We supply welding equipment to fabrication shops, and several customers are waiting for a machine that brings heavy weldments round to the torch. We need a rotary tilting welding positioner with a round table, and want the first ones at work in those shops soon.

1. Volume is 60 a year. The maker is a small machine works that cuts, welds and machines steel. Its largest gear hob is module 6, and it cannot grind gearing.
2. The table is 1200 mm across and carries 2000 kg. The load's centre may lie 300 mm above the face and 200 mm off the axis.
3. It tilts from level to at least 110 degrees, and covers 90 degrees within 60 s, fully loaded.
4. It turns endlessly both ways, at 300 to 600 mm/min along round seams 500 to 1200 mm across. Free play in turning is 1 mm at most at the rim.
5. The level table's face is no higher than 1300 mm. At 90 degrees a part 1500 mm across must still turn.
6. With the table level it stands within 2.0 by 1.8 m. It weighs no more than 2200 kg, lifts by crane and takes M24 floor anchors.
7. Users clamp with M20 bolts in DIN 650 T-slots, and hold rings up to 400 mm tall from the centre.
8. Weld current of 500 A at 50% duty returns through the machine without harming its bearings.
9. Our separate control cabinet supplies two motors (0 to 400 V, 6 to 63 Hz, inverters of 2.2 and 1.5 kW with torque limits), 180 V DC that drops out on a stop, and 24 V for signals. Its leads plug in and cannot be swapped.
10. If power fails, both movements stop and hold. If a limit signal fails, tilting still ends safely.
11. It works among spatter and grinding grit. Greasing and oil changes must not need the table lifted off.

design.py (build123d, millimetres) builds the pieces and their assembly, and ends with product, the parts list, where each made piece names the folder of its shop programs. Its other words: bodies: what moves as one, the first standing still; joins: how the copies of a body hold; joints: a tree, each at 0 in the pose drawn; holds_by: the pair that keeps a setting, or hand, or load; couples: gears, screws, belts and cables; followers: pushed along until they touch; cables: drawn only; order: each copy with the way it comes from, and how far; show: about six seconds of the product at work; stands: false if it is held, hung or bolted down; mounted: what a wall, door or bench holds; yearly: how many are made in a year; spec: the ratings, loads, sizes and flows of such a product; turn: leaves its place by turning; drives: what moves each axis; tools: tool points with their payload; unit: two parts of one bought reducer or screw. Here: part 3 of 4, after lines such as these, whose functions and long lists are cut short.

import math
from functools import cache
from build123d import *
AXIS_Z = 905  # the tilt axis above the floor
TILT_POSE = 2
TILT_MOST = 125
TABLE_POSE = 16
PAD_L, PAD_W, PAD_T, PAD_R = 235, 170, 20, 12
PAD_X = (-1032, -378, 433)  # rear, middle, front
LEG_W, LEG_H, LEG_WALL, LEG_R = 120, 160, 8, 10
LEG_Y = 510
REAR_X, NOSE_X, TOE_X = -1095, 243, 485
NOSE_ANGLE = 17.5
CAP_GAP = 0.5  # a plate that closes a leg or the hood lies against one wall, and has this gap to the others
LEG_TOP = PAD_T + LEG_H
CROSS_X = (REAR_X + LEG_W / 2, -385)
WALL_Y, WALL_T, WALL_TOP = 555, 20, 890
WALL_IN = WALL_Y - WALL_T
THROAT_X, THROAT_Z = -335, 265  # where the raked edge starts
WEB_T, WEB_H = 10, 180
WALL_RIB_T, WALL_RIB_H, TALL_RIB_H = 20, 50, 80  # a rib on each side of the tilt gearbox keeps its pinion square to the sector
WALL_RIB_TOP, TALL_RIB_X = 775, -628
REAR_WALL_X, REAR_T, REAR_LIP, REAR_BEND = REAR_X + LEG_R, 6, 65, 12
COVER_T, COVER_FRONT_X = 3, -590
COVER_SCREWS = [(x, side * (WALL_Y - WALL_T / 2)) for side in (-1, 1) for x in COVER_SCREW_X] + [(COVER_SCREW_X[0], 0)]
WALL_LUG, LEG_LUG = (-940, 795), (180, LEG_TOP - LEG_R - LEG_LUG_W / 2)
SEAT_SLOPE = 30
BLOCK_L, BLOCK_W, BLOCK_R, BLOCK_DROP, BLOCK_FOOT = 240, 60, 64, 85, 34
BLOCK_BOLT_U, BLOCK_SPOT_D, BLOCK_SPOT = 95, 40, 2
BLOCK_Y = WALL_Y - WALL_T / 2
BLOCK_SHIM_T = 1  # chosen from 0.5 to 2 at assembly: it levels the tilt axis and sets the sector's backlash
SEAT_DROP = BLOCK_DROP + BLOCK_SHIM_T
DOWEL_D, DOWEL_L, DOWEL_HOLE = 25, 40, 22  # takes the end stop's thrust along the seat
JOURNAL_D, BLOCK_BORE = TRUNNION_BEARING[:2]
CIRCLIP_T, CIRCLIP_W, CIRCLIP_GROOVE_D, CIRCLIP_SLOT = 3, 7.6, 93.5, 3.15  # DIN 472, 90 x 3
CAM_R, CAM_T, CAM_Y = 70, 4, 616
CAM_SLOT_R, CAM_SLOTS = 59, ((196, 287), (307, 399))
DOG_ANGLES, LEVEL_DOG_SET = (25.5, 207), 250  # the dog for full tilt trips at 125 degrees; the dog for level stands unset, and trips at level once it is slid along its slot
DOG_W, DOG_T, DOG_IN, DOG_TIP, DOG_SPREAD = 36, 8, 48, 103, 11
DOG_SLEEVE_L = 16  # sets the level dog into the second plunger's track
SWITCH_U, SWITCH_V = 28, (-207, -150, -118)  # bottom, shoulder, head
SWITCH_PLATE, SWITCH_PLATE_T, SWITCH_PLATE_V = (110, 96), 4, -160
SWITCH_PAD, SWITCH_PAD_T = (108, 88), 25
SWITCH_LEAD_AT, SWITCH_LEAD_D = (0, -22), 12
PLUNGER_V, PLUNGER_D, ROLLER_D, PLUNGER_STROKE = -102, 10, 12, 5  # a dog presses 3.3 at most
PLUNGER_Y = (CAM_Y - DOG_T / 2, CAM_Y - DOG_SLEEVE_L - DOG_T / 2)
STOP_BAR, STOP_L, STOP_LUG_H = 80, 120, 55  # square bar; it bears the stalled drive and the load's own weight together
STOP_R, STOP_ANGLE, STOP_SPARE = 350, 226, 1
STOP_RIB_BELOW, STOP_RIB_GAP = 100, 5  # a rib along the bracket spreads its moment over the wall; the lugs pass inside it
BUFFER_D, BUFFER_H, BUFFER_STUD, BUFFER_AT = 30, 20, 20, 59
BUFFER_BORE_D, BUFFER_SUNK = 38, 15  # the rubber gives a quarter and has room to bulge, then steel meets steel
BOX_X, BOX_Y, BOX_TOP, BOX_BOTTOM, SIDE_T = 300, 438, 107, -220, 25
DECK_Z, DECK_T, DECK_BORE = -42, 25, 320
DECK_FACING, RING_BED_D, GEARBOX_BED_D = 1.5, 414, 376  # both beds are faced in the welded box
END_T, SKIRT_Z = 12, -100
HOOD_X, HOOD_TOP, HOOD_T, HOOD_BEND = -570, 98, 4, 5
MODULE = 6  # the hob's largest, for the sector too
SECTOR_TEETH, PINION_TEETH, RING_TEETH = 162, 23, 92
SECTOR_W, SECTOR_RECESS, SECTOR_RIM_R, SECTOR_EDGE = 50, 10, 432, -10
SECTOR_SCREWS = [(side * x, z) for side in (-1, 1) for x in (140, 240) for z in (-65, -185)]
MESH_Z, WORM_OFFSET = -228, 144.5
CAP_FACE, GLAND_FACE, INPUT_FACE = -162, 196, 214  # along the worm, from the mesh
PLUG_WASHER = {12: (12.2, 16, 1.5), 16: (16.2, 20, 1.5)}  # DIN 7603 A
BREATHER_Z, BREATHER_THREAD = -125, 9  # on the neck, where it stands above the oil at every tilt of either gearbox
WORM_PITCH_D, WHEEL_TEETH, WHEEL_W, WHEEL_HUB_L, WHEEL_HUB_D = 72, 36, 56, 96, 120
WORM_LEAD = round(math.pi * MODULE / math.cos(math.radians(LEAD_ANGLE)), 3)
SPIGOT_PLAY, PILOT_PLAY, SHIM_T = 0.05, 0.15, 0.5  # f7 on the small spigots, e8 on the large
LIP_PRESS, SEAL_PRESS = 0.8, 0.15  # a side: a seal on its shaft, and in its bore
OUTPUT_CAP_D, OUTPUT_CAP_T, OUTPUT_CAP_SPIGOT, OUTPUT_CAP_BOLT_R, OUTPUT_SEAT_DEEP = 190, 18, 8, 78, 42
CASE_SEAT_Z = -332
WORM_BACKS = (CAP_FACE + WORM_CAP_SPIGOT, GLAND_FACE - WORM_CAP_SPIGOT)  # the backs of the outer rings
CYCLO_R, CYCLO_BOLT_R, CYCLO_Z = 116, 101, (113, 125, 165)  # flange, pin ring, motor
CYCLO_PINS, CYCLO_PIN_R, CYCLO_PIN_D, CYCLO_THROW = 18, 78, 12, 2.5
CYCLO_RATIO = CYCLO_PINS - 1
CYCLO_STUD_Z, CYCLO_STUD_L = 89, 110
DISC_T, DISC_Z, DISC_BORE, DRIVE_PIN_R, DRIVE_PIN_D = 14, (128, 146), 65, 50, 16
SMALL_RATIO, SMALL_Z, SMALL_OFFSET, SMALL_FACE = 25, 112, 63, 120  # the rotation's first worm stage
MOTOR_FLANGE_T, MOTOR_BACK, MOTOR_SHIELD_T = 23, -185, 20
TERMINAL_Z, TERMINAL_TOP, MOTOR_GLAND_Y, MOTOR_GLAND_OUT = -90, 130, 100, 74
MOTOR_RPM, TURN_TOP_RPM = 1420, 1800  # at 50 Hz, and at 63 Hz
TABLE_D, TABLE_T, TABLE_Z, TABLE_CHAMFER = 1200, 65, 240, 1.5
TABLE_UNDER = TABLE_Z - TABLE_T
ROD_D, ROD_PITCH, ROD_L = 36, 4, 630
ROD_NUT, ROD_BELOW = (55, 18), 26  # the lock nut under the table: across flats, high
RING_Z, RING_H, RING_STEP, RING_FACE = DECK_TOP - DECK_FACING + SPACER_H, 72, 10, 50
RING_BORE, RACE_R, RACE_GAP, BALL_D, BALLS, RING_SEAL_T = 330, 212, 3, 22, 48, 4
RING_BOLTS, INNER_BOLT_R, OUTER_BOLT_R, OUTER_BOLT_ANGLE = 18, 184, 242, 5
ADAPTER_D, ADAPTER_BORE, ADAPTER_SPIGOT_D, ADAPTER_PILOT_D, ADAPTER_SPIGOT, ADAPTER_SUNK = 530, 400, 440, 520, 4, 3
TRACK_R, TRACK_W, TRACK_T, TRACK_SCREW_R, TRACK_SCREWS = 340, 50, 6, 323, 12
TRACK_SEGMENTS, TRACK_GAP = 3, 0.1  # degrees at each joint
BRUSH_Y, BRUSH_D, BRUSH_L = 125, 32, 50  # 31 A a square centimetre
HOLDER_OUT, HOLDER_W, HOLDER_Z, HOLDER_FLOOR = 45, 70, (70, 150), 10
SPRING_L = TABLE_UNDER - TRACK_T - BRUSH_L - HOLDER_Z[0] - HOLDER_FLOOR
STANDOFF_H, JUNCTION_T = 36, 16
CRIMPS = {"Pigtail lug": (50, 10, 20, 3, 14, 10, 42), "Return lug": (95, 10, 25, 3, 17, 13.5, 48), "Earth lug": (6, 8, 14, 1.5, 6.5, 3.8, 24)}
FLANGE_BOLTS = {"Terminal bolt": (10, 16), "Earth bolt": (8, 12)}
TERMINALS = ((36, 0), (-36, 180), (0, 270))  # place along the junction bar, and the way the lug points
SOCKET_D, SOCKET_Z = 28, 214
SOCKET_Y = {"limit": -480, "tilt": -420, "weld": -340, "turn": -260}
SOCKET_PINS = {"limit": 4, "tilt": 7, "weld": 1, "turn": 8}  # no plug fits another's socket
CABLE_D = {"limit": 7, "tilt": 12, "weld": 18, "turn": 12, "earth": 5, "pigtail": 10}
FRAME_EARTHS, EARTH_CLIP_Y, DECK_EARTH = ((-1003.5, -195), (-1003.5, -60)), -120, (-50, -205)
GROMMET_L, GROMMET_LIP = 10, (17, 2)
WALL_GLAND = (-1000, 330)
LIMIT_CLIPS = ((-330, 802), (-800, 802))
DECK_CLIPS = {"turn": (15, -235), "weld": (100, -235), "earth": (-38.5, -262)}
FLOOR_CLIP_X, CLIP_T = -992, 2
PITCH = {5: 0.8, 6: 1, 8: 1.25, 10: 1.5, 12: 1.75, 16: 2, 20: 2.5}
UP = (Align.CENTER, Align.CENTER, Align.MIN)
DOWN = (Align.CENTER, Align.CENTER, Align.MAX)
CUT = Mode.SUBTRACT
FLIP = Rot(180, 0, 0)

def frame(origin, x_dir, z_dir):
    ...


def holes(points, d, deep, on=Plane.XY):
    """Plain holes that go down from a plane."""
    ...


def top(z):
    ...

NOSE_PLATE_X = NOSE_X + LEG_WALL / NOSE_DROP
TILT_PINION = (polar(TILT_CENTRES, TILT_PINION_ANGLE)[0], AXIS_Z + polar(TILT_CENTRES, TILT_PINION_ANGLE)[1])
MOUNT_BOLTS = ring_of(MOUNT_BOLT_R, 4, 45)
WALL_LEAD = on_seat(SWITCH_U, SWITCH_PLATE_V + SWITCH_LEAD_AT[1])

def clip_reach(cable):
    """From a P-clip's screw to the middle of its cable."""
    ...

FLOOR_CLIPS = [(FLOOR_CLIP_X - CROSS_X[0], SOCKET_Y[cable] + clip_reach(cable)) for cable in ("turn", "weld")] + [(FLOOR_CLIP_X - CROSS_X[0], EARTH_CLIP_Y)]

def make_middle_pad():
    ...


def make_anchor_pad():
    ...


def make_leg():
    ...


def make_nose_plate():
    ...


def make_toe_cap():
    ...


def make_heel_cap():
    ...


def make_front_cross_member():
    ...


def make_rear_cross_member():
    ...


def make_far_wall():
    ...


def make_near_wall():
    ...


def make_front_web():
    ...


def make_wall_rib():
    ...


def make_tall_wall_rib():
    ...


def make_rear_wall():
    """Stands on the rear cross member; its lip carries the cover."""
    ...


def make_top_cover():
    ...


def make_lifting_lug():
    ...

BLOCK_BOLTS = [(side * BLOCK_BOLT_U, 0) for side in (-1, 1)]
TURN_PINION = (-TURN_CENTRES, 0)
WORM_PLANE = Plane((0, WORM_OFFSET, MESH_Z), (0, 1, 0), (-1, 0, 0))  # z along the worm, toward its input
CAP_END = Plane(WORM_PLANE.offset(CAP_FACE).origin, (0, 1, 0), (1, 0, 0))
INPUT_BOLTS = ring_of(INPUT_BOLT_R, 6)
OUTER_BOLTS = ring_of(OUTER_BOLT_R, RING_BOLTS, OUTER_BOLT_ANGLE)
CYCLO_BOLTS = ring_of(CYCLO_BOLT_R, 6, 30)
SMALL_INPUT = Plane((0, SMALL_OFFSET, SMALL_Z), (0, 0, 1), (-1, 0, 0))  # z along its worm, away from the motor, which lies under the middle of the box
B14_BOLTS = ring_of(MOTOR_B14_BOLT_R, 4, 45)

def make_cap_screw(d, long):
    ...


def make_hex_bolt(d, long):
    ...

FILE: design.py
@cache
def make_cable_lug(name):
    _, bolt, wide, thick, outside, bore, end = CRIMPS[name]
    start, high = 1.7 * bolt, outside / 2 + 0.2
    with BuildPart() as lug:
        with BuildSketch(), Locations(((start - wide / 2 + 4) / 2, 0)):
            RectangleRounded(start + wide / 2 + 4, wide, 0.4 * wide)
        extrude(amount=thick)
        with Locations(Plane.YZ.offset(end)), Locations((0, high)):
            Cylinder(outside / 2, end - start, align=DOWN)
        holes([(0, high)], bore, end - start - 5, Plane.YZ.offset(end))
        holes([(0, 0)], bolt + 0.5, thick, top(thick))
    return lug.part


@cache
def make_grommet():
    with BuildPart() as grommet:
        Cylinder(SWITCH_LEAD_D / 2 + SEAL_PRESS, GROMMET_L, align=DOWN)
        Cylinder(GROMMET_LIP[0] / 2, GROMMET_LIP[1], align=UP)
        Cylinder(CABLE_D["limit"] / 2 + 0.1, 4 * GROMMET_L, mode=CUT)
    return grommet.part


@cache
def make_buffer():
    with BuildPart() as buffer:
        Cylinder(BUFFER_D / 2, BUFFER_H, align=UP)
        fillet(buffer.edges().filter_by(GeomType.CIRCLE).sort_by(Axis.Z)[-1], 2)
        Cylinder(4, BUFFER_STUD, align=DOWN)
    return buffer.part


@cache
def make_centre_rod():
    with BuildPart() as rod:
        Cylinder(ROD_D / 2, ROD_L, align=UP)
        chamfer(rod.edges().filter_by(GeomType.CIRCLE), 2.5)
    return rod.part


# ================================================================ places
def spot(place, x=0, y=0, z=0):
    return list((place * Pos(x, y, z)).position)


def way(place, x=0, y=0, z=1):
    return list((place * Pos(x, y, z)).position - place.position)


def pattern(place, points, z=0):
    return [place * Pos(x, y, z) for x, y in points]


def pinion_turn(gear, teeth, gearbox):
    """The angle at which the gearbox's pinion has its teeth in the gear's gaps."""
    there, back = (gear.inverse() * gearbox).position, (gearbox.inverse() * gear).position
    gaps = math.degrees(math.atan2(there.Y, there.X)) * teeth / 360 * round(Vector(way(gear)).dot(Vector(way(gearbox))))
    return math.degrees(math.atan2(back.Y, back.X)) - (0.5 - gaps % 1) * 360 / PINION_TEETH


def worm_turn(wheel_turn):
    """The angle at which the worm has its groove round a tooth of the wheel."""
    return (180 - WHEEL_TEETH * (wheel_turn + 180 / WHEEL_TEETH - 90)) % 360


def key_seat(d, key, z):
    return frame((d / 2 - key[3], 0, z), (0, 0, 1), (1, 0, 0))


SIDES = (1, -1)  # near, far: along the z of SEAT and CAM
FACING, ENDWISE, UPRIGHT = Plane.XZ.location, Plane.YZ.location, Rot(-90, 0, 0)
BOX = Pos(0, 0, AXIS_Z) * Rot(0, TILT_POSE, 0)
TABLE = BOX * Rot(0, 0, TABLE_POSE)
CAM = BOX * FACING
SEAT = Pos(0, 0, AXIS_Z) * FACING * Rot(0, 0, -SEAT_SLOPE)
SEATS = [SEAT * Pos(0, -SEAT_DROP, side * BLOCK_Y) * UPRIGHT for side in SIDES]
BLOCKS = [SEAT * Pos(0, 0, side * BLOCK_Y) for side in SIDES]
BLOCK_SPOTS = [place for seat in SEATS for place in pattern(seat, BLOCK_BOLTS, BLOCK_SHIM_T + BLOCK_FOOT - BLOCK_SPOT)]
SWITCH = SEAT * Pos(SWITCH_U, SWITCH_PLATE_V, WALL_Y + SWITCH_PAD_T)
PLUNGERS = [SEAT * Pos(SWITCH_U, PLUNGER_V, y) for y in PLUNGER_Y]
DOGS = [CAM * Rot(0, 0, angle) * Pos(0, 0, CAM_Y) for angle in DOG_ANGLES]
STOP_BRACKET = Pos(0, 0, AXIS_Z) * FACING * Rot(0, 0, STOP_ANGLE) * Pos(STOP_R, 0, -WALL_IN) * Rot(90, 0, 0)
WALL_RIBS = [frame((THROAT_X - WEB_T / 2, -WALL_IN, LEG_TOP + WEB_H), (0, 0, 1), (-1, 0, 0)),
             STOP_BRACKET * frame(((STOP_BAR + WALL_RIB_T) / 2, 0, -STOP_RIB_BELOW), (0, 0, 1), (-1, 0, 0))]
BUFFER_FLOOR = STOP_L / 2 - BUFFER_SUNK
STOP_LUGS = [CAM * Rot(0, 0, STOP_ANGLE + tilt) * Pos(STOP_R - STOP_RIB_GAP, side * (BUFFER_FLOOR + BUFFER_H + STOP_BAR / 2), -BOX_Y) * UPRIGHT
             for tilt, side in ((-STOP_SPARE, -1), (TILT_MOST + STOP_SPARE, 1))]
BUFFERS = [STOP_BRACKET * Pos(0, BUFFER_AT, 0) * turn * Pos(0, 0, BUFFER_FLOOR) for turn in (Location(), FLIP)]
HOOD_END = BOX * Pos(HOOD_X, 0, CAP_GAP) * ENDWISE
SECTOR = CAM * Pos(0, 0, BOX_Y - SECTOR_RECESS)
SECTOR_SPOTS = pattern(SECTOR, SECTOR_SCREWS, SECTOR_W - SECTOR_RECESS)
INNER_RING, OUTER_RING = BOX * Pos(0, 0, RING_Z), TABLE * Pos(0, 0, RING_Z + RING_STEP)
RING_NIPPLE = INNER_RING * frame((RING_BORE / 2 - 0.5, 0, RING_H / 2), (0, -1, 0), (-1, 0, 0))
TABLE_FACE = TABLE * Pos(0, 0, TABLE_Z)
TRACK = TABLE * Pos(0, 0, TABLE_UNDER)
HOLDERS = [BOX * Pos(BOX_X + HOLDER_OUT / 2, side * BRUSH_Y, HOLDER_Z[0]) for side in SIDES]
STANDOFF = BOX * Pos(BOX_X, 0, 0) * ENDWISE
CABLE_LUGS = [STANDOFF * Pos(x, 0, STANDOFF_H) * Rot(0, 0, angle) for x, angle in TERMINALS]
EARTH_LUGS = [*(Pos(x, y, LEG_TOP) * Rot(0, 0, -90) for x, y in FRAME_EARTHS), BOX * frame((*DECK_EARTH, DECK_Z), (0, -1, 0), (0, 0, -1))]

GEARBOXES = (frame((TILT_PINION[0], -WALL_Y, TILT_PINION[1]), (1, 0, 0), (0, 1, 0)), BOX * frame((*TURN_PINION, DECK_Z + DECK_FACING), (0, -1, 0), (0, 0, 1)))
SHAFT_TURNS = (pinion_turn(SECTOR, SECTOR_TEETH, GEARBOXES[0]), pinion_turn(OUTER_RING, RING_TEETH, GEARBOXES[1]))
WORM_TURNS = [worm_turn(turn) for turn in SHAFT_TURNS]
SHAFTS = [gearbox * Rot(0, 0, turn) for gearbox, turn in zip(GEARBOXES, SHAFT_TURNS)]
TUBES = [gearbox * WORM_PLANE.location for gearbox in GEARBOXES]
WORMS = [place * Rot(0, 0, turn) for place, turn in zip(TUBES, WORM_TURNS)]
WORM_BEARINGS = [place * end for place in TUBES for end in (Pos(0, 0, WORM_BACKS[0]), Pos(0, 0, WORM_BACKS[1]) * FLIP)]
SHAFT_BEARINGS = [gearbox * end for gearbox in GEARBOXES for end in (Pos(0, 0, -OUTPUT_CAP_SPIGOT) * FLIP, Pos(0, 0, CASE_SEAT_Z))]
END_CAPS = [gearbox * CAP_END.offset(SHIM_T).location for gearbox in GEARBOXES]
INPUT_CAPS = [place * Pos(0, 0, GLAND_FACE) for place in TUBES]
OUTPUT_CAPS = [gearbox * Pos(0, 0, SHIM_T) for gearbox in GEARBOXES]
CYCLOID, SMALL = (place * Pos(0, 0, INPUT_FACE) for place in TUBES)
CARRIER, SMALL_WHEEL = (worm * Pos(0, 0, INPUT_FACE) for worm in WORMS)
ECCENTRIC = CYCLOID * Rot(0, 0, -CYCLO_RATIO * WORM_TURNS[0])
DISCS = [ECCENTRIC * Pos(side * CYCLO_THROW, 0, z) * Rot(0, 0, CYCLO_PINS * WORM_TURNS[0] + 90 - 90 * side) for side, z in zip((1, -1), DISC_Z)]
SMALL_WORM = SMALL * SMALL_INPUT.location
TILT_MOTOR, TILT_ROTOR = CYCLOID * frame((0, 0, CYCLO_Z[2]), (0, -1, 0), (0, 0, -1)), ECCENTRIC * Pos(0, 0, CYCLO_Z[2]) * FLIP
TURN_ROTOR = SMALL_WORM * Pos(0, 0, -SMALL_FACE)
TURN_MOTOR = TURN_ROTOR * Rot(0, 0, 180)
MOTOR_LID = frame((0, TERMINAL_TOP - 16, TERMINAL_Z), (1, 0, 0), (0, 1, 0))
BRAKE = Pos(0, 0, MOTOR_BACK - MOTOR_SHIELD_T)

SOCKETS = {cable: frame((REAR_WALL_X, y, SOCKET_Z), (0, 0, 1), (-1, 0, 0)) for cable, y in SOCKET_Y.items()}
GLAND = frame((WALL_GLAND[0], -WALL_Y, WALL_GLAND[1]), (1, 0, 0), (0, -1, 0))
CLIPS = {"limit": [frame((x, -WALL_IN, z), (0, 0, 1), (0, 1, 0)) for x, z in LIMIT_CLIPS],
         "turn": [BOX * frame((*DECK_CLIPS["turn"], DECK_Z), (1, 0, 0), (0, 0, -1)), frame((FLOOR_CLIP_X, FLOOR_CLIPS[0][1], LEG_TOP), (0, 1, 0), (0, 0, 1))],
         "weld": [BOX * frame((*DECK_CLIPS["weld"], DECK_Z), (1, 0, 0), (0, 0, -1)), frame((FLOOR_CLIP_X, FLOOR_CLIPS[1][1], LEG_TOP), (0, 1, 0), (0, 0, 1))],
         "earth": [BOX * frame((*DECK_CLIPS["earth"], DECK_Z), (1, 0, 0), (0, 0, -1)), Pos(FLOOR_CLIP_X, EARTH_CLIP_Y, LEG_TOP)]}


# ================================================================ product
BLUE, YELLOW, BLACK = "#0a55cd paint", "#f9b300 paint", "blackened steel"
S235, IRON, CR_MO = "mild steel S235", "cast iron", "alloy steel 42CrMo4"
TILT_RATIO, TURN_RATIO = CYCLO_RATIO * WHEEL_TEETH * SECTOR_TEETH / PINION_TEETH, SMALL_RATIO * WHEEL_TEETH * RING_TEETH / PINION_TEETH
MADE = {
    (S235, BLUE): ["Anchor pad", "Middle pad", "Leg", "Nose plate", "Toe cap", "Heel cap", "Front cross member", "Rear cross member", "Near wall", "Far wall", "Front web", "Rear wall",
                   "Top cover", "Lifting lug", "Leg lug", "Trunnion seat", "Trunnion block", "Stop bracket", "Stop lug", "Switch pad", "Near side plate", "Far side plate", "Deck", "Front plate",
                   "Bulkhead", "Hood", "Hood end", "Box lid", "Sector chock", "Wall rib", "Tall wall rib", "Hatch"],
    (S235, BLACK): ["Cam hub", "Cam disc", "Cam dog", "Switch plate", "Pinion retainer"],
    (S235, "steel"): ["Ring seat", "Table adapter"],
    (S235, "#c9b04e varnish"): ["Table"],  # bare steel under a yellow rust-preventive oil
    ("structural steel S355", BLUE): ["Trunnion pin"],
    ("steel C45", "steel"): ["Wheel sleeve", "Bearing spacer"],
    (CR_MO, YELLOW): ["Sector"],
    (CR_MO, "steel"): ["Wheel shaft", "Pinion"],
    (IRON, BLUE): ["Gearbox housing", "Gearbox cover", "Worm end cap", "Worm input cap", "Output cap"],
    ("stainless steel 304", "steel"): ["Worm shim", "Output shim", "Trunnion shim", "Brush spring"],
    ("copper", "copper"): ["Current ring segment"],
    ("phenolic laminate", "#a8813c plastic"): ["Brush holder"],
}
SCREWS = {  # standard, thread, length, finish
    "Trunnion bolt": ("ISO4017", 20, 60, "zinc steel"), "Sector screw": ("ISO4762", 16, 60, "zinc steel"), "Mounting bolt": ("ISO4017", 16, 45, BLUE),
    "Gearbox cover bolt": ("ISO4017", 12, 40, BLUE), "Worm cap bolt": ("ISO4017", 8, 25, BLUE), "Output cap screw, thread lock": ("ISO4762", 10, 25, BLACK),
    "Retainer bolt, thread lock": ("ISO4017", 10, 25, BLACK), "Reducer bolt": ("ISO4017", 10, 35, BLUE), "Motor bolt": ("ISO4017", 8, 25, BLUE),
    "Inner ring screw": ("ISO4762", 16, 130, BLACK), "Adapter screw": ("ISO4762", 16, 70, BLACK), "Table screw": ("ISO4762", 20, 60, BLACK),
    "Current ring screw": ("ISO4762", 6, 16, "zinc steel"), "Holder screw": ("ISO4762", 8, 55, "zinc steel"),
    "Cover screw": ("ISO4762", 6, 12, "zinc steel"), "Lid screw": ("ISO4762", 6, 12, "zinc steel"), "Clip screw": ("ISO4762", 6, 12, "zinc steel"),
    "Switch plate screw": ("ISO4762", 6, 12, "zinc steel"), "Switch screw": ("ISO4762", 5, 50, "zinc steel"), "Cam screw": ("ISO4762", 6, 60, "zinc steel"),
    "Tilt dog screw": ("ISO4762", 6, 12, "zinc steel"), "Level dog screw": ("ISO4762", 6, 30, "zinc steel"), "Hatch screw": ("ISO4762", 5, 10, "zinc steel"),
}


def screw(name):
    standard, d, long, _ = SCREWS[name]
    return make_cap_screw(d, long) if standard == "ISO4762" else make_hex_bolt(d, long)


def thread(male, d, pitch, start, end):
    return {"male": male, "d": d, "pitch": pitch, "from": list(start), "to": list(end)}


def bought(name, material, finish, grams, *threads):
    return {"bought": name, "material": material, "finish": finish, "grams": grams, **({"threads": list(threads)} if threads else {})}


def unit(name, prefix, parts):
    return {f"{prefix} {part}": bought(name, *facts) for part, facts in parts.items()}


def copies(name, count=1, first=1):
    return [f"{name}-{k}" for k in range(first, first + count)]


def of_gearbox(k, *counts):
    """The copies in gearbox k, of pieces that are given by name, or by name and number in one gearbox."""
    pairs = [(item, 1) if isinstance(item, str) else item for item in counts]
    return [copy for name, count in pairs for copy in copies(name, count, 1 + k * count)]


def put(names, direction=None, travel=None, **more):
    step = {"put": [names] if isinstance(names, str) else names}
    return {**step, **({"from": direction, "travel": travel} if direction else {}), **more}


PLANNED_THREADS = {"Table": {"threads": [thread(False, ROD_D, ROD_PITCH, (0, 0, 0), (0, 0, ADAPTER_SUNK - TABLE_T))]}}
HARD = ("bearing steel 100Cr6", "ground steel")
RUBBER = ("rubber", "black rubber")
MOTOR_PARTS = {"housing": ("aluminium", BLUE, 2700), "lid": ("aluminium", BLUE, 250), "stator": ("electrical steel and copper", "copper", 7200), "rotor": ("steel", "steel", 4400),
               "rear shield": ("aluminium", BLUE, 600), "bearing outer ring": (*HARD, 65), "bearing inner ring": (*HARD, 63), "fan": ("PP", "black plastic", 60), "cowl": ("mild steel", BLUE, 700),
               "brake": ("steel", "zinc steel", 2350), "brake disc": ("aluminium with linings", "black", 255)}
BOUGHT = {
    **{name: {"bought": f"{standard} M{d}x{long}", "finish": finish} for name, (standard, d, long, finish) in SCREWS.items()},
    "Trunnion washer": {"bought": "ISO7089 M20"}, "Sector washer": {"bought": "ISO7089 M16"}, "Holder washer": {"bought": "ISO7089 M8"},
    "Stud nut": {"bought": "ISO4032 M10", "finish": BLUE}, "Dowel": {"bought": f"ISO2338 {DOWEL_D}x{DOWEL_L}"},
    "Trunnion spring washer": bought("spring lock washer M20, DIN 127 B, 20.2 x 33.6 x 4", "zinc steel", "zinc steel", 15),
    "Sector spring washer": bought("spring lock washer M16, DIN 127 B, 16.2 x 27.4 x 3.5", "zinc steel", "zinc steel", 9),
    "Dog spring washer": bought("spring lock washer M6, DIN 127 B, 6.1 x 11.8 x 1.6", "zinc steel", "zinc steel", 1),

    "Dog sleeve": bought(f"spacer sleeve 6.4 x 12 x {DOG_SLEEVE_L}, steel", "steel", BLACK, 10),
    "Wheel key": bought("parallel key DIN6885 A 22 x 14 x 90, steel C45", "steel C45", "bright steel", 206),
    "Pinion key": bought("parallel key DIN6885 A 18 x 11 x 80, steel C45", "steel C45", "bright steel", 118),
    "Worm key": bought("parallel key DIN6885 A 10 x 8 x 50, steel C45", "steel C45", "bright steel", 30),
    # The shop can neither grind a worm nor throat a wheel: a gear maker supplies the set, with journals and bore to these sizes.
    # Tilting 2 t puts 350 MPa on the flanks, of the 520 that this bronze bears
    "Worm": bought(f"worm of a matched worm gear set, module {MODULE}, one start, case-hardened to 60 HRC, flanks ground to Ra 0.4", "case-hardening steel 16MnCr5", "ground steel", 8000),
    "Worm wheel": bought(f"throated wheel of a matched worm gear set, module {MODULE}, {WHEEL_TEETH} teeth, centrifugally cast CuSn12Ni, 2000 N m, 4000 at the peak", "bronze", "bronze", 15900),
    **unit("spherical plain bearing GE 60 ES-2RS, 60 x 90 x 44, static 1220 kN", "Trunnion bearing", {"outer ring": (*HARD, 450), "inner ring": (*HARD, 580)}),
    "Circlip": {**bought(f"bore circlip DIN 472 {BLOCK_BORE} x {CIRCLIP_T}, groove {CIRCLIP_GROOVE_D} x {CIRCLIP_SLOT}", "spring steel", BLACK, 39), "flexible": True},
    **unit("taper roller bearing 30308, 40 x 90 x 25.25", "Worm bearing", {"outer ring": (*HARD, 238), "inner ring": (*HARD, 482)}),
    **unit("taper roller bearing 30214, 70 x 125 x 26.25", "Shaft bearing", {"outer ring": (*HARD, 412), "inner ring": (*HARD, 838)}),
    "Worm seal": bought("rotary shaft seal 40 x 62 x 7, type A, nbr", *RUBBER, 27),
    "Shaft seal": bought("rotary shaft seal 70 x 90 x 10, type A, nbr", *RUBBER, 50),
    "Grease ring": bought("Nilos ring 30214 AV, sheet steel", "zinc steel", "zinc steel", 21),
    "V-ring": bought("V-ring seal VA-550, nbr", *RUBBER, 420),
    "Breather": bought("pressure-relief breather M10 x 1 taper, opens at 0.1 bar", "brass", "brass", 17, thread(True, 10, 1, (0, 0, 0), (0, 0, -BREATHER_THREAD))),
    "Oil plug": bought("screw plug DIN908 M16x1.5, steel, hexagon socket 8", "steel", BLUE, 23, thread(True, 16, 1.5, (0, 0, 0), (0, 0, -12))),
    "Level plug": bought("screw plug DIN910 M12x1.5, steel, hexagon head 13", "steel", BLUE, 21, thread(True, 12, 1.5, (0, 0, 0), (0, 0, -12))),
    **{name: bought(f"copper sealing washer DIN 7603 A {d} x {PLUG_WASHER[d][1]} x 1.5", "copper", "copper", 1) for name, d in (("Oil plug washer", 16), ("Level plug washer", 12))},
    "Grease nipple": bought("straight cone-head grease nipple, thread M10 x 1", "zinc steel", "zinc steel", 6, thread(True, 10, 1, (0, 0, 0), (0, 0, -5.5))),
    **unit("four-point ball slewing ring bearing 330 x 564 x 82, 92 outer teeth, module 6, static moment 40 kN m", "Slewing", {
        "inner ring": (CR_MO, "steel", 29200, thread(False, 10, 1, (RING_BORE / 2 - 0.5, 0, RING_H / 2), (RING_BORE / 2 + 7.5, 0, RING_H / 2))),
        "ring gear": (CR_MO, "steel", 46200, *[thread(False, 16, 2, (x, y, RING_H), (x, y, RING_H - 32)) for x, y in OUTER_BOLTS]),
        "lower seal": (*RUBBER, 50), "upper seal": (*RUBBER, 50)}),
    **unit(f"cycloidal reducer, size 230, {CYCLO_RATIO} to 1, 250 N m, hollow output 35", "Cycloid", {
        "housing": (IRON, BLUE, 15600), "pin ring": (IRON, BLUE, 5300), "disc": (*HARD, 1150), "spacer": ("brass", "brass", 95), "eccentric": (*HARD, 490), "carrier": ("steel C45", "steel", 3200),
        "bearing outer ring": (*HARD, 190), "bearing inner ring": (*HARD, 195), "pilot outer ring": (*HARD, 23), "pilot inner ring": (*HARD, 22), "seal": (*RUBBER, 30),
        "plug": ("steel", BLUE, 23), "stud": ("steel", BLUE, 66, thread(True, 10, 1.5, (0, 0, 0), (0, 0, CYCLO_STUD_L)))}),
    # Both reducers are ordered with the flange and the hollow shaft that fit the worm gearbox. This one's teeth are not drawn
    **unit(f"worm reducer, size 063, {SMALL_RATIO} to 1, 135 N m, hollow output 35, for IEC 90 B14", "Small reducer", {
        "case": ("aluminium", BLUE, 6200), "wheel": ("bronze on iron", "bronze", 2300), "worm": ("steel", "steel", 1200), "bearing outer ring": (*HARD, 190), "bearing inner ring": (*HARD, 195),
        "input outer ring": (*HARD, 78), "input inner ring": (*HARD, 77), "seal": (*RUBBER, 30)}),
    **unit(f"three-phase induction brake motor IEC 90L, 1.5 kW, {MOTOR_RPM} rpm, 400 V, 3.5 A, spring brake 16 N m", "Tilt motor", {**MOTOR_PARTS, "flange": (IRON, BLUE, 5200)}),
    **unit(f"three-phase induction brake motor IEC 90S B14, 1.1 kW, {MOTOR_RPM} rpm, 400 V, 2.6 A, spring brake 16 N m", "Turn motor", {
        **MOTOR_PARTS, "flange": ("aluminium", BLUE, 800, *[thread(False, 8, 1.25, (x, y, 0), (x, y, -18)) for x, y in B14_BOLTS])}),
    **unit(f"limit switch with two roller plungers, 1.5 mm to trip, {PLUNGER_STROKE} mm stroke, 250 V 6 A, IP67", "Limit switch", {"case": ("aluminium", "#6b7075 paint", 280), "plunger": ("steel", "steel", 18)}),
    "Brush": bought(f"copper-graphite earth brush {BRUSH_D} x {BRUSH_L}, 300 A, with pigtail", "copper graphite", "#6b4a36 paint", 210),
    "Standoff": bought("three-way junction bar on a standoff insulator, M10, 600 A", "brass on polyester", "brass", 340, thread(True, 10, 1.5, (0, 0, 0), (0, 0, 1 - END_T)),
                       *[thread(False, 10, 1.5, (x, 0, STANDOFF_H), (x, 0, STANDOFF_H - JUNCTION_T)) for x, _ in TERMINALS]),
    **{name: bought(f"serrated flange bolt M{d} x {long}, class 8.8", "steel", "zinc steel", grams, thread(True, d, PITCH[d], (0, 0, 0), (0, 0, -long)))
       for (name, (d, long)), grams in zip(FLANGE_BOLTS.items(), (25, 12))},
    **{name: bought(f"tubular cable lug {section} mm2, M{bolt}", "copper, tinned", "tin", grams) for (name, (section, bolt, *_)), grams in zip(CRIMPS.items(), (25, 45, 5))},
    "Grommet": bought(f"rubber cable bush for {CABLE_D['limit']} mm cable in a {SWITCH_LEAD_D} mm hole", *RUBBER, 2),
    **{f"{cable.title()} socket": bought(f"keyed circular panel socket M28, {SOCKET_PINS[cable]} pins, 500 V 25 A", "zinc", "nickel-plated", 60, thread(True, SOCKET_D, 1.5, (0, 0, 0), (0, 0, -16)))
       for cable in ("limit", "tilt", "turn")},
    "Weld socket": bought("insulated welding panel socket M28, 70 to 95 mm2, 500 A", "brass in rubber", "black rubber", 110, thread(True, SOCKET_D, 1.5, (0, 0, 0), (0, 0, -16))),
    "Socket nut": bought("panel lock nut M28x1.5", "brass", "nickel-plated", 18, thread(False, SOCKET_D, 1.5, (0, 0, 0), (0, 0, 6))),
    "Cable gland": bought("nickel-plated cable gland M20 x 1.5 for 12 mm cable, IP68", "brass", "nickel-plated", 48, thread(True, 20, 1.5, (0, 0, 0), (0, 0, -10))),
    **{f"{cable.title()} cable clip": bought(f"steel cable clip for {CABLE_D[cable]} mm cable and an M6 screw", "zinc steel", "zinc steel", 12) for cable in CLIPS},
    "Buffer": bought(f"rubber stop buffer {BUFFER_D} x {BUFFER_H}, stud M8 x {BUFFER_STUD}", *RUBBER, 30, thread(True, 8, 1.25, (0, 0, 0), (0, 0, -BUFFER_STUD))),
    "Centre rod": bought(f"threaded rod DIN 976 M{ROD_D} x {ROD_L}, 8.8", "steel", BLACK, 4300, thread(True, ROD_D, ROD_PITCH, (0, 0, 0), (0, 0, ROD_L))),
    "Rod nut": bought(f"thin hexagon nut M{ROD_D}, DIN 439 B", "steel", BLACK, 230, thread(False, ROD_D, ROD_PITCH, (0, 0, 0), (0, 0, ROD_NUT[1]))),
}


def gearbox_bodies(k):
    """The copies of gearbox k that stand still, that turn with its wheel, and that turn with its worm."""
    return (of_gearbox(k, "Gearbox housing", "Gearbox cover", "Worm end cap", "Worm input cap", "Output cap", "Worm shim", "Output shim", "Worm seal", "Shaft seal", "Level plug", ("Oil plug", 2), "Breather",
                       "Level plug washer", ("Oil plug washer", 2), ("Worm bearing outer ring", 2), ("Shaft bearing outer ring", 2), ("Gearbox cover bolt", 8), ("Worm cap bolt", 12), ("Output cap screw, thread lock", 6), ("Mounting bolt", 4), ("Reducer bolt", 6)),
            of_gearbox(k, "Wheel shaft", "Worm wheel", "Wheel key", "Wheel sleeve", "Bearing spacer", "Grease ring", "Pinion", "Pinion key", "Pinion retainer", ("Retainer bolt, thread lock", 2), ("Shaft bearing inner ring", 2)),
            of_gearbox(k, "Worm", "Worm key", ("Worm bearing inner ring", 2)))


def gearbox_joins(k):
    shaft, worm, wheel, pinion, wheel_key, pinion_key, worm_key, worm_seal, input_cap, shaft_seal, output_cap = of_gearbox(
        k, "Wheel shaft", "Worm", "Worm wheel", "Pinion", "Wheel key", "Pinion key", "Worm key", "Worm seal", "Worm input cap", "Shaft seal", "Output cap")
    pairs = [(wheel, shaft), (pinion, shaft), (wheel_key, shaft), (pinion_key, shaft), (worm_key, worm), (worm_seal, input_cap), (shaft_seal, output_cap),
             *((ring, worm) for ring in of_gearbox(k, ("Worm bearing inner ring", 2))), *((ring, shaft) for ring in of_gearbox(k, ("Shaft bearing inner ring", 2)))]
    return [[*pair, "press"] for pair in pairs]


def from_aside(names, place, points, back, radial=True, onward=0):
    """Bolts and nuts under an overhang: each comes in from the side, then along its axis."""
    aside = lambda x, y: (2 * x, 2 * y) if radial else (0, math.copysign(130, y))
    return [put(name, path=[way(place, z=back), way(place, *aside(x, y), 0), *([way(place, z=onward)] if onward else [])]) for name, (x, y) in zip(names, points)]


def gearbox_groups(k, axis, first_stage):
    """The cover and caps go on with flange sealant; the first stage and the motor follow on the bench. The output bearing and its seal are packed with grease for life.
    ISO VG 320 polyglycol is filled in, checked and drained with the wheel shaft lying level: in the rotation gearbox, with the table tilted 90 degrees."""
    one = lambda *names: of_gearbox(k, *names)
    out, back, to_input, to_cap = way(GEARBOXES[k]), way(GEARBOXES[k], z=-1), way(TUBES[k]), way(TUBES[k], z=-1)
    bearing = lambda name, end: [f"{name} bearing {ring} ring-{2 * k + end}" for ring in ("outer", "inner")]
    cap_bolts = one(("Worm cap bolt", 12))
    plugs = [put(name, way(GEARBOXES[k], 0, side, 0), 20) for piece in ("Oil plug washer", "Oil plug") for name, side in zip(one((piece, 2)), (-1, 1))]
    return [
        {"group": f"{axis} wheel", "steps": [put(one("Wheel shaft")), put(one("Wheel key"), way(SHAFTS[k], 1, 0, 0), 20), put(one("Worm wheel"), back, 160), put(one("Wheel sleeve"), back, 60)]},
        {"group": f"{axis} input cap", "steps": [put(one("Worm input cap")), put(one("Worm seal"), to_input, 15)]},
        {"group": f"{axis} output cap", "steps": [put(one("Output cap")), put(one("Shaft seal"), out, 20)]},
        {"group": f"{axis} drive", "steps": [
            put(one("Gearbox housing")), put(f"@{axis} wheel", back, 440),
            put(bearing("Shaft", 2), back, 40), put(one("Gearbox cover"), back, 40), put(one(("Gearbox cover bolt", 8)), back, 50),
            put(one("Bearing spacer"), out, 170), put(one("Grease ring"), out, 160), put(bearing("Shaft", 1), out, 160),
            put(one("Output shim"), out, 130), put(f"@{axis} output cap", out, 135), put(one(("Output cap screw, thread lock", 6)), out, 40),
            put(one("Worm"), to_input, 380, lead=WORM_LEAD, at=spot(TUBES[k])), put(bearing("Worm", 1), to_cap, 60), put(bearing("Worm", 2), to_input, 130),
            put(one("Worm shim"), to_cap, 30), put(one("Worm end cap"), to_cap, 40), put(cap_bolts[:6], to_cap, 35),
            put(f"@{axis} input cap", to_input, 100), put(cap_bolts[6:], to_input, 40),
            put(one("Pinion key"), way(SHAFTS[k], 1, 0, 0), 15), put(one("Pinion"), out, 100), put(one("Pinion retainer"), out, 25), put(one(("Retainer bolt, thread lock", 2)), out, 35),
            put(one("Worm key"), way(WORMS[k], 1, 0, 0), 12), put(one("Level plug washer"), back, 20), put(one("Level plug"), back, 20), *plugs,
            put(one("Breather"), way(GEARBOXES[k], 0, -1, 0), 15), *first_stage]},
    ]


def gearbox_joints(k, axis, on):
    return [{"name": f"{axis} pinion", "type": "hinge", "on": on, "moves": f"{axis} pinion", "at": spot(GEARBOXES[k], z=MESH_Z), "axis": way(GEARBOXES[k])},
            {"name": f"{axis} worm", "type": "hinge", "on": on, "moves": f"{axis} worm", "at": spot(TUBES[k]), "axis": way(TUBES[k])}]


def trunnion_bearing(k):
    return [f"Trunnion bearing {ring} ring-{k}" for ring in ("outer", "inner")]


def motor_parts(name):
    """The copies of a motor that stand still, and those that turn."""
    still = [f"{name} {part}-1" for part in ("housing", "flange", "lid", "stator", "rear shield", "brake", "cowl")] + copies(f"{name} bearing outer ring", 2)
    return still, [f"{name} rotor-1", f"{name} fan-1", f"{name} brake disc-1", *copies(f"{name} bearing inner ring", 2)]


def in_clip(body, cable, k, along):
    place = CLIPS[cable][k]
    return [body, spot(place, -clip_reach(cable), 0, CABLE_D[cable] / 2 + CLIP_T + 0.2), along]


def at_socket(cable, y=0):
    return ["frame", spot(SOCKETS[cable], y=y, z=-16), [-1, 0, 0]]


def at_lug(body, name, place, sense):
    """The mouth of a lug's barrel; sense is 1 where the lead leaves it, and -1 where it arrives."""
    *_, outside, _, end = CRIMPS[name]
    return [body, spot(place, end, 0, outside / 2 + 0.2), way(place, sense, 0, 0)]


def on_box(point, along):
    return ["box", spot(BOX, *point), way(BOX, *along)]


TILT_GEARBOX, TURN_GEARBOX = gearbox_bodies(0), gearbox_bodies(1)
TILT_STILL, TILT_TURNING = motor_parts("Tilt motor")
TURN_STILL, TURN_TURNING = motor_parts("Turn motor")
CYCLOID_STILL = ["Cycloid housing-1", "Cycloid pin ring-1", "Cycloid plug-1", "Cycloid spacer-1", "Cycloid seal-1", *copies("Cycloid bearing outer ring", 2), *copies("Cycloid stud", 6)]
CYCLOID_OUTPUT = ["Cycloid carrier-1", "Cycloid pilot outer ring-1", *copies("Cycloid bearing inner ring", 2)]
CYCLOID_INPUT = ["Cycloid eccentric-1", "Cycloid pilot inner ring-1"]
SMALL_STILL = ["Small reducer case-1", "Small reducer seal-1", *copies("Small reducer bearing outer ring", 2), *copies("Small reducer input outer ring", 2)]
SMALL_OUTPUT = ["Small reducer wheel-1", *copies("Small reducer bearing inner ring", 2)]
SMALL_INPUTS = ["Small reducer worm-1", *copies("Small reducer input inner ring", 2)]
BOX_WELDMENT = ["Deck-1", "Near side plate-1", "Far side plate-1", "Front plate-1", "Bulkhead-1", "Hood-1", "Hood end-1", *copies("Trunnion pin", 2), *copies("Sector chock", 2), *copies("Stop lug", 2)]
BOX_CLIPS, BOX_CLIP_SCREWS = ["Turn cable clip-1", "Weld cable clip-1", "Earth cable clip-1"], [f"Clip screw-{k}" for k in (3, 5, 7)]

# MAG welds: fillets, but grooves round the trunnion pins and seal welds round the legs' closing plates. No beads are drawn
WELDS = [
    *((f"{piece}-{k}", f"Leg-{k}") for k in (1, 2) for piece in ("Middle pad", "Nose plate", "Toe cap", "Heel cap")),
    *((f"Anchor pad-{k}", f"Leg-{(k + 1) // 2}") for k in (1, 2, 3, 4)),
    *((f"{member} cross member-1", f"Leg-{k}") for member in ("Front", "Rear") for k in (1, 2)),
    *((piece, f"{wall} wall-1") for k, wall in ((1, "Near"), (2, "Far")) for piece in (f"Leg-{k}", f"Trunnion seat-{k}", f"Lifting lug-{k}", "Front web-1", "Rear wall-1")),
    ("Front web-1", "Front cross member-1"), ("Rear wall-1", "Rear cross member-1"), ("Leg lug-1", "Leg-1"), ("Leg lug-2", "Leg-2"),
    ("Switch pad-1", "Near wall-1"), ("Stop bracket-1", "Far wall-1"), ("Wall rib-2", "Far wall-1"), ("Wall rib-2", "Stop bracket-1"),
    ("Wall rib-1", "Near wall-1"), ("Wall rib-1", "Front web-1"), ("Tall wall rib-1", "Near wall-1"), ("Tall wall rib-1", "Leg-1"),
    *((piece, f"{plate} side plate-1") for k, plate in ((1, "Near"), (2, "Far")) for piece in ("Deck-1", "Front plate-1", "Bulkhead-1", f"Trunnion pin-{k}")),
    ("Front plate-1", "Deck-1"), ("Bulkhead-1", "Deck-1"), ("Hood end-1", "Hood-1"), ("Hood end-1", "Deck-1"),
    *(("Hood-1", piece) for piece in ("Bulkhead-1", "Deck-1", "Near side plate-1", "Far side plate-1")),
    *((chock, "Near side plate-1") for chock in copies("Sector chock", 2)), *((lug, "Far side plate-1") for lug in copies("Stop lug", 2)),
]

ABOVE, NEAR, FAR, FRONT, REAR = [0, 0, 1], [0, -1, 0], [0, 1, 0], [1, 0, 0], [-1, 0, 0]
BOX_UP, BOX_DOWN, BOX_FRONT, BOX_REAR = way(BOX), way(BOX, z=-1), way(BOX, 1, 0, 0), way(BOX, -1, 0, 0)
OFF_SEAT = way(SEATS[0])
TILT_STAGE = [put(CYCLOID_STILL + CYCLOID_OUTPUT + CYCLOID_INPUT + copies("Cycloid disc", 2), REAR, 80), *from_aside(of_gearbox(0, ("Reducer bolt", 6)), CYCLOID, INPUT_BOLTS, 40),
              *from_aside(copies("Stud nut", 6), CYCLOID, CYCLO_BOLTS, -28), put(TILT_STILL + TILT_TURNING, REAR, 70),
              *from_aside(copies("Stud nut", 6, 7), CYCLOID, CYCLO_BOLTS, 12, radial=False)]
TURN_STAGE = [put(SMALL_STILL + SMALL_OUTPUT + SMALL_INPUTS, way(SMALL), 75), *from_aside(of_gearbox(1, ("Reducer bolt", 6)), SMALL, INPUT_BOLTS, 35.2),
              put(TURN_STILL + TURN_TURNING, way(TURN_MOTOR, z=-1), 60), *from_aside(copies("Motor bolt", 4), TURN_MOTOR, B14_BOLTS, 27, radial=False)]
ORDER = [
    # the frame is welded, then painted
    put([*copies("Anchor pad", 4), *copies("Middle pad", 2)]), put(copies("Leg", 2), ABOVE, 50),
    put(copies("Heel cap", 2), REAR, 30), put(copies("Toe cap", 2), FRONT, 30), put(copies("Nose plate", 2), way(Rot(0, NOSE_ANGLE, 0)), 30),
    put(["Front cross member-1", "Rear cross member-1"], ABOVE, 180), put(["Near wall-1", "Far wall-1"], ABOVE, 50),
    put("Front web-1", REAR, 100), put("Rear wall-1", REAR, 80), put(copies("Trunnion seat", 2), OFF_SEAT, 40),
    put(["Lifting lug-1", "Leg lug-1", "Switch pad-1"], NEAR, 60), put(["Lifting lug-2", "Leg lug-2"], FAR, 60), put("Stop bracket-1", NEAR, 60),
    put(["Wall rib-1", "Tall wall rib-1"], FAR, 100), put("Wall rib-2", NEAR, 100),
    put(copies("Dowel", 2), OFF_SEAT, 40), put(copies("Trunnion shim", 2), OFF_SEAT, 30), *(put(f"Buffer-{k + 1}", way(place), 40) for k, place in enumerate(BUFFERS)),
    put([f"{cable.title()} socket-1" for cable in SOCKETS], REAR, 30), put(copies("Socket nut", 4), path=[[20, 0, 0], [50, 0, 20], [0, 0, 800]]), put("Cable gland-1", NEAR, 20),
    put(copies("Limit cable clip", 2), FAR, 20), put(copies("Clip screw", 2), FAR, 20),
    put(["Turn cable clip-2", "Weld cable clip-2", "Earth cable clip-2"], ABOVE, 30), put([f"Clip screw-{k}" for k in (4, 6, 8)], ABOVE, 30),
    put("Grommet-1", FAR, 20), put(copies("Earth lug", 2), ABOVE, 30), put(copies("Earth bolt", 2), ABOVE, 30),
    *gearbox_groups(0, "tilt", TILT_STAGE), *gearbox_groups(1, "turn", TURN_STAGE),
    {"group": "near block", "steps": [put("Trunnion block-1"), put("Circlip-2", FAR, 20), put(trunnion_bearing(1), NEAR, 60), put("Circlip-1", NEAR, 20)]},
    {"group": "far block", "steps": [put("Trunnion block-2"), put(trunnion_bearing(2), FAR, 60)]},
    # each pin is welded all round into its loose plate; then the box is welded, stress relieved by vibration, faced and painted
    {"group": "near side", "steps": [put("Near side plate-1"), put("Trunnion pin-1", NEAR, 40)]},
    {"group": "far side", "steps": [put("Far side plate-1"), put(["Trunnion pin-2", *copies("Stop lug", 2)], FAR, 40)]},
    {"group": "box", "steps": [
        put("Deck-1"), put("@near side", NEAR, 40), put("@far side", FAR, 40), put("Front plate-1", BOX_FRONT, 40), put("Bulkhead-1", BOX_UP, 140),
        put("Hood-1", BOX_UP, 220), put("Hood end-1", BOX_REAR, 30),
        # the sector is bolted on first; the chocks are pushed against its edge and welded, and the paint is touched up
        put("Sector-1", NEAR, 160), put(copies("Sector washer", 8), NEAR, 20), put(copies("Sector spring washer", 8), NEAR, 20), put(copies("Sector screw", 8), NEAR, 70),
        put(copies("Sector chock", 2), NEAR, 40),
        put("Ring seat-1", BOX_UP, 140), put(["Slewing inner ring-1", "Slewing ring gear-1", "Slewing lower seal-1", "Slewing upper seal-1"], BOX_UP, 100),
        put(copies("Inner ring screw", RING_BOLTS), BOX_UP, 140), put("Grease nipple-3", way(RING_NIPPLE), 15),
        put([*BOX_CLIPS, "Earth lug-3"], BOX_DOWN, 30), put([*BOX_CLIP_SCREWS, "Earth bolt-3"], BOX_DOWN, 30),
        put("@turn drive", BOX_DOWN, 200), *from_aside(of_gearbox(1, ("Mounting bolt", 4)), GEARBOXES[1], MOUNT_BOLTS, -85, radial=False, onward=-400),
        put([*copies("Brush holder", 2), "Standoff-1"], BOX_FRONT, 30), put(copies("Holder washer", 4), BOX_FRONT, 20), put(copies("Holder screw", 4), BOX_FRONT, 65),
        put([*copies("Pigtail lug", 2), "Return lug-1"], BOX_FRONT, 25), put(copies("Terminal bolt", 3), BOX_FRONT, 30),
        put("Hatch-1", BOX_REAR, 20), put(copies("Hatch screw", 4), BOX_REAR, 20), put("@near block", NEAR, 80), put("@far block", FAR, 80)]},
    put("@box", OFF_SEAT, 900),
    put(copies("Trunnion washer", 4), OFF_SEAT, 20), put(copies("Trunnion spring washer", 4), OFF_SEAT, 20), put(copies("Trunnion bolt", 4), OFF_SEAT, 70),
    put(copies("Grease nipple", 2), way(SEAT, 1, 0, 0), 15),
    put("@tilt drive", NEAR, 150), *from_aside(of_gearbox(0, ("Mounting bolt", 4)), GEARBOXES[0], MOUNT_BOLTS, -50, radial=False, onward=-400),
    put("Table adapter-1", BOX_UP, 30), put(copies("Adapter screw", RING_BOLTS), BOX_UP, 110),
    put("Box lid-1", BOX_UP, 100), put(copies("Lid screw", 4), BOX_UP, 25), put("V-ring-1", BOX_UP, 80),
    put(copies("Brush spring", 2), BOX_UP, 80), put(copies("Brush", 2), BOX_UP, 40),
    {"group": "table", "steps": [put("Table-1"), put(copies("Current ring segment", TRACK_SEGMENTS), BOX_DOWN, 30), put(copies("Current ring screw", TRACK_SCREWS), BOX_DOWN, 25),
                                 put("Centre rod-1", BOX_UP, 100), put("Rod nut-1", BOX_DOWN, 35)]},
    put("@table", BOX_UP, 100), put(copies("Table screw", 6), BOX_UP, 100),
    put("Switch plate-1", NEAR, 20), put(copies("Switch plate screw", 2), NEAR, 20),
    put(["Limit switch case-1", *copies("Limit switch plunger", 2)], NEAR, 30), put(copies("Switch screw", 2), NEAR, 60),
    {"group": "cam", "steps": [put("Cam disc-1"), put(["Cam dog-1", *copies("Dog sleeve", 2)], FAR, 20), put("Cam dog-2", FAR, 20), put(copies("Dog spring washer", 4), NEAR, 10),
                               put([*copies("Tilt dog screw", 2), *copies("Level dog screw", 2)], NEAR, 40)]},
    put("Cam hub-1", NEAR, 30), put("@cam", NEAR, 40), put(copies("Cam screw", 3), NEAR, 65),
    put("Top cover-1", REAR, 520), put(copies("Cover screw", len(COVER_SCREWS)), ABOVE, 20),
]

product = {
    "name": "Two-axis welding positioner, 2 t, 1200 mm table",
    "yearly": 60,
    "pieces": {**{name: {"folder": name.lower().replace(" ", "_"), "material": material, "finish": finish, **PLANNED_THREADS.get(name, {})} for (material, finish), names in MADE.items() for name in names},
               **BOUGHT},
    "bodies": {
        "frame": [],
        "box": [*BOX_WELDMENT, "Sector-1", *copies("Sector washer", 8), *copies("Sector spring washer", 8), *copies("Sector screw", 8), "Box lid-1", *copies("Lid screw", 4),
                "Hatch-1", *copies("Hatch screw", 4), *copies("Trunnion bearing inner ring", 2),
                "Ring seat-1", "Slewing inner ring-1", "Slewing lower seal-1", *copies("Inner ring screw", RING_BOLTS), "Grease nipple-3",
                *TURN_GEARBOX[0], *SMALL_STILL, *TURN_STILL, *copies("Motor bolt", 4), *BOX_CLIPS, *BOX_CLIP_SCREWS,
                *copies("Brush holder", 2), *copies("Holder washer", 4), *copies("Holder screw", 4), *copies("Brush spring", 2), *copies("Brush", 2), "Standoff-1",
                *copies("Pigtail lug", 2), "Return lug-1", *copies("Terminal bolt", 3), "Earth lug-3", "Earth bolt-3",
                "Cam hub-1", "Cam disc-1", *copies("Cam screw", 3), "Cam dog-1", *copies("Dog spring washer", 2), *copies("Tilt dog screw", 2)],
        "table": ["Table-1", "Table adapter-1", "V-ring-1", "Slewing ring gear-1", "Slewing upper seal-1", *copies("Adapter screw", RING_BOLTS), *copies("Table screw", 6), "Centre rod-1", "Rod nut-1",
                  *copies("Current ring segment", TRACK_SEGMENTS), *copies("Current ring screw", TRACK_SCREWS)],
        "tilt pinion": TILT_GEARBOX[1], "tilt worm": TILT_GEARBOX[2] + CYCLOID_OUTPUT, "tilt rotor": TILT_TURNING + CYCLOID_INPUT,
        "first disc": ["Cycloid disc-1"], "second disc": ["Cycloid disc-2"],
        "turn pinion": TURN_GEARBOX[1], "turn worm": TURN_GEARBOX[2] + SMALL_OUTPUT, "turn rotor": TURN_TURNING + SMALL_INPUTS,
        "level dog": ["Cam dog-2", *copies("Dog sleeve", 2), *copies("Dog spring washer", 2, 3), *copies("Level dog screw", 2)],
        "tilt plunger": ["Limit switch plunger-1"], "level plunger": ["Limit switch plunger-2"],
    },
    "joins": [*([*pair, "weld"] for pair in WELDS), *gearbox_joins(0), *gearbox_joins(1),
              *([f"{piece}-{k}", f"{seat}-{k}", "press"] for k in (1, 2) for piece, seat in (("Trunnion bearing inner ring", "Trunnion pin"), ("Dowel", "Trunnion seat"))),
              *([piece, "Tilt motor rotor-1", "press"] for piece in CYCLOID_INPUT), ["Grommet-1", "Near wall-1", "press"], ["V-ring-1", "Table adapter-1", "press"]],
    "joints": [
        {"name": "tilt", "type": "hinge", "on": "frame", "moves": "box", "at": spot(BOX), "axis": FAR, "range": [-TILT_POSE, TILT_MOST - TILT_POSE]},
        {"name": "turn", "type": "hinge", "on": "box", "moves": "table", "at": spot(OUTER_RING), "axis": BOX_UP},
        *gearbox_joints(0, "tilt", "frame"), *gearbox_joints(1, "turn", "box"),
        {"name": "tilt rotor", "type": "hinge", "on": "frame", "moves": "tilt rotor", "at": spot(TILT_MOTOR), "axis": way(CYCLOID)},
        *({"name": name, "type": "hinge", "on": "tilt rotor", "moves": name, "at": spot(place), "axis": way(CYCLOID)} for name, place in zip(("first disc", "second disc"), DISCS)),
        {"name": "turn rotor", "type": "hinge", "on": "box", "moves": "turn rotor", "at": spot(TURN_MOTOR), "axis": way(TURN_MOTOR)},
        # The level dog is slid along its slot before the first run, and its two screws clamp it there.
        {"name": "level dog", "type": "hinge", "on": "box", "moves": "level dog", "at": spot(DOGS[1]), "axis": NEAR,
         "range": [0, CAM_SLOTS[0][1] - DOG_ANGLES[1] - DOG_SPREAD], "holds_by": ["Dog spring washer-3", "Cam disc-1"]},
        *({"name": name, "type": "slide", "on": "frame", "moves": name, "at": spot(place), "axis": OFF_SEAT, "range": [-PLUNGER_STROKE, 0]} for name, place in zip(("tilt plunger", "level plunger"), PLUNGERS)),
    ],
    "couples": [
        {"follows": "tilt pinion", "drive": "tilt", "ratio": -SECTOR_TEETH / PINION_TEETH, "between": ["Pinion-1", "Sector-1"]},
        {"follows": "tilt worm", "drive": "tilt pinion", "ratio": -WHEEL_TEETH, "between": ["Worm-1", "Worm wheel-1"]},
        {"follows": "tilt rotor", "drive": "tilt worm", "ratio": -CYCLO_RATIO, "between": ["Cycloid eccentric-1", "Cycloid carrier-1"], "unit": True},
        *({"follows": name, "drive": "tilt rotor", "ratio": -CYCLO_PINS / CYCLO_RATIO, "between": [f"Cycloid disc-{k}", "Cycloid eccentric-1"], "unit": True} for k, name in ((1, "first disc"), (2, "second disc"))),
        {"follows": "turn pinion", "drive": "turn", "ratio": -RING_TEETH / PINION_TEETH, "between": ["Pinion-2", "Slewing ring gear-1"]},
        {"follows": "turn worm", "drive": "turn pinion", "ratio": -WHEEL_TEETH, "between": ["Worm-2", "Worm wheel-2"]},
        {"follows": "turn rotor", "drive": "turn worm", "ratio": -SMALL_RATIO, "between": ["Small reducer worm-1", "Small reducer wheel-1"], "unit": True},
    ],
    "followers": [{"joint": f"{name} plunger", "between": [f"Limit switch plunger-{k}", f"Cam dog-{k}"], "toward": 1} for k, name in ((1, "tilt"), (2, "level"))],
    # The worm gearbox passes half of its power, the first stages 0.9 and 0.8, the spur gears 0.96.
    # Tilt: the motor's 10.1 N m give 18800 N m, of which the worm wheel bears 13500 for long; the inverter limits the motor to 120%, which is the peak.
    # Rotation: the motor's 7.4 N m give 10200 N m, and 0.7 of that lasts at the lowest speed; the inverter limits the motor to 90%, for the small reducer's sake.
    "drives": [{"joint": "tilt", "by": ["Tilt motor stator-1", "Tilt motor rotor-1"], "rated": 13500, "peak": 22500, "speed": round(6 * MOTOR_RPM / TILT_RATIO, 2), "brake": True},
               {"joint": "turn", "by": ["Turn motor stator-1", "Turn motor rotor-1"], "rated": 5500, "peak": 9000, "speed": round(6 * TURN_TOP_RPM / TURN_RATIO, 2), "brake": True}],
    "tools": [{"on": "Table-1", "at": spot(TABLE_FACE), "payload_kg": 2000}],
    # The control cabinet, with the fuses and the overload protection of both motors, stands by itself and is no part of this design
    # It plugs into the sockets in the rear wall. Its stop button drops the main contactor: both motors stop, and both brakes close.
    # 0 to 400 V, 50 Hz, 3.5 A (4.2 A at the torque limit), from a 2.2 kW vector inverter with a braking resistor: tilt motor, by four cores of a screened 7 x 1.5 mm2 lead.
    # 0 to 400 V, 6 to 63 Hz, 2.6 A, from a 1.5 kW vector inverter with a braking resistor: rotation motor, by four cores of a second such lead.
    # 180 V DC, 0.2 A, from a rectifier behind each inverter's brake relay: that motor's brake, by two more cores of its lead.
    # 24 V, 0.3 A, from the control transformer: the limit switch's two contacts, each of which stops its own direction and drops the brake relay, by a 4 x 0.75 mm2 lead.
    # Weld return, 500 A at 50% duty: table, current ring, two brushes, two 50 mm2 pigtails, junction bar, 95 mm2 lead, weld socket.
    # Earth: each motor by a core of its lead; the frame by a 6 mm2 lead from the rotation socket to a bolt of its own, on bare metal; the box by a second one, past the greased bearings.
    "cables": [
        {"d": CABLE_D["tilt"], "finish": "black rubber", "through": [
            ["frame", spot(TILT_MOTOR, MOTOR_GLAND_OUT, MOTOR_GLAND_Y, TERMINAL_Z), FAR], ["frame", [-962, -662, 530], [-0.1, 0, -1]], ["frame", [-990, -650, 395], [-0.1, 0.1, -1]],
            ["frame", spot(GLAND, z=26), FAR], ["frame", spot(GLAND, z=-26), FAR], ["frame", [-1005, -440, 275], [-0.1, 0.4, -1]], at_socket("tilt")]},
        {"d": CABLE_D["limit"], "finish": "grey rubber", "through": [
            ["frame", spot(SWITCH, *SWITCH_LEAD_AT, SWITCH_PLATE_T + 8), FAR], ["frame", [WALL_LEAD[0], 2 - WALL_IN, WALL_LEAD[1]], FAR], ["frame", [WALL_LEAD[0] - 35, -505, WALL_LEAD[1] + 5], [-1, 0, 0.2]],
            in_clip("frame", "limit", 0, REAR), in_clip("frame", "limit", 1, REAR), ["frame", [-1040, -505, 600], [0, 0, -1]], ["frame", [-1040, -485, 270], [0, 0, -1]], at_socket("limit")]},
        {"d": CABLE_D["turn"], "finish": "black rubber", "through": [
            ["box", spot(TURN_MOTOR, MOTOR_GLAND_OUT, MOTOR_GLAND_Y, TERMINAL_Z), NEAR], on_box((5, 20, -150), (0, -1, 0.55)),
            in_clip("box", "turn", 0, NEAR), on_box((-15, -310, -130), (-0.3, 0, -1)),
            ["frame", [-420, -290, 670], [-1, 0, -0.6]], ["frame", [-740, -270, 270], [-0.8, 0, -1]], in_clip("frame", "turn", 1, REAR), at_socket("turn")]},
        {"d": CABLE_D["weld"], "finish": "black rubber", "through": [
            at_lug("box", "Return lug", CABLE_LUGS[2], 1), on_box((275, -15, -140), (-1, -0.3, 0)), on_box((110, -95, -85), (-0.6, -1, 0.5)), in_clip("box", "weld", 0, NEAR),
            on_box((55, -350, -140), (-0.5, -0.2, -1)), ["frame", [-420, -355, 665], [-1, 0, -0.6]], ["frame", [-740, -345, 265], [-0.8, 0, -1]], in_clip("frame", "weld", 1, REAR), at_socket("weld")]},
        *({"d": CABLE_D["pigtail"], "finish": "copper", "through": [
            ["box", spot(holder, z=HOLDER_FLOOR + SPRING_L), BOX_DOWN], ["box", spot(holder, z=-15), BOX_DOWN], at_lug("box", "Pigtail lug", lug, -1)]} for holder, lug in zip(HOLDERS, CABLE_LUGS)),
        {"d": CABLE_D["earth"], "finish": "green rubber", "through": [at_lug("frame", "Earth lug", EARTH_LUGS[0], 1), at_socket("turn", 9)]},
        {"d": CABLE_D["earth"], "finish": "green rubber", "through": [
            at_lug("frame", "Earth lug", EARTH_LUGS[1], 1), in_clip("frame", "earth", 1, NEAR), ["frame", [-940, -185, 200], [1, -0.4, 0.1]], ["frame", [-740, -240, 272], [0.8, 0, 1]],
            ["frame", [-420, -265, 675], [1, 0, 0.6]], on_box((-70, -315, -100), (0.3, 0, 1)), in_clip("box", "earth", 0, FAR), at_lug("box", "Earth lug", EARTH_LUGS[2], -1)]},
    ],
    "order": ORDER,
    "show": [{"move": {"level dog": LEVEL_DOG_SET - DOG_ANGLES[1]}, "seconds": 0.5}, {"move": {"tilt": 45}, "seconds": 1.1}, {"move": {"turn": 180}, "seconds": 1.4, "steady": True},
             {"move": {"tilt": 110, "turn": 360}, "seconds": 1.6}, {"move": {"tilt": -TILT_POSE}, "seconds": 1.6}],
    "stands": False,
    "mounted": copies("Anchor pad", 4),
    "spec": {"grams": 1850000, "volts": 400, "watts": 2600, "loads": [{"joint": "tilt", "newton_metres": 12000}, {"joint": "turn", "newton_metres": 4000}]},
}

if __name__ == "__main__":
    LEGS = (-LEG_Y, LEG_Y)
    CAP_Z = PAD_T + LEG_WALL
    assembly = Compound(children=[
        Pos(PAD_X[2], -LEG_Y, 0) * make_anchor_pad(),  # Anchor pad-1
        Pos(PAD_X[0], -LEG_Y, PAD_T) * Rot(0, 180, 0) * make_anchor_pad(),  # Anchor pad-2
        Pos(PAD_X[2], LEG_Y, PAD_T) * FLIP * make_anchor_pad(),  # Anchor pad-3
        Pos(PAD_X[0], LEG_Y, 0) * Rot(0, 0, 180) * make_anchor_pad(),  # Anchor pad-4
        *[Pos(PAD_X[1], y, 0) * make_middle_pad() for y in LEGS],  # Middle pad
        *[Pos(0, y, PAD_T + LEG_H / 2) * make_leg() for y in LEGS],  # Leg
        *[Pos(NOSE_PLATE_X, y, LEG_TOP - LEG_WALL) * Rot(0, NOSE_ANGLE, 0) * Pos(0, 0, -LEG_WALL) * make_nose_plate() for y in LEGS],  # Nose plate
        *[frame((TOE_X, y, CAP_Z), ABOVE, REAR) * make_toe_cap() for y in LEGS],  # Toe cap
        *[frame((REAR_X, y, CAP_Z), ABOVE, FRONT) * make_heel_cap() for y in LEGS],  # Heel cap
        Pos(CROSS_X[1], 0, PAD_T + LEG_H / 2) * make_front_cross_member(),  # Front cross member-1
        Pos(CROSS_X[0], 0, PAD_T + LEG_H / 2) * make_rear_cross_member(),  # Rear cross member-1
        Pos(0, -WALL_IN, 0) * FACING * make_near_wall(),  # Near wall-1
        Pos(0, WALL_Y, 0) * FACING * make_far_wall(),  # Far wall-1
        Pos(THROAT_X - WEB_T, 0, LEG_TOP) * ENDWISE * make_front_web(),  # Front web-1
        *[place * make_wall_rib() for place in WALL_RIBS],  # Wall rib

        frame((TALL_RIB_X, -WALL_IN, LEG_TOP), ABOVE, REAR) * make_tall_wall_rib(),  # Tall wall rib-1
        Pos(REAR_WALL_X, 0, LEG_TOP) * ENDWISE * make_rear_wall(),  # Rear wall-1
        Pos(0, 0, WALL_TOP) * make_top_cover(),  # Top cover-1
        *[Pos(x, y, WALL_TOP + COVER_T) * screw("Cover screw") for x, y in COVER_SCREWS],  # Cover screw
        *[frame((WALL_LUG[0], -side * WALL_Y, WALL_LUG[1]), ABOVE, (side, 0, 0)) * make_lifting_lug() for side in SIDES],  # Lifting lug
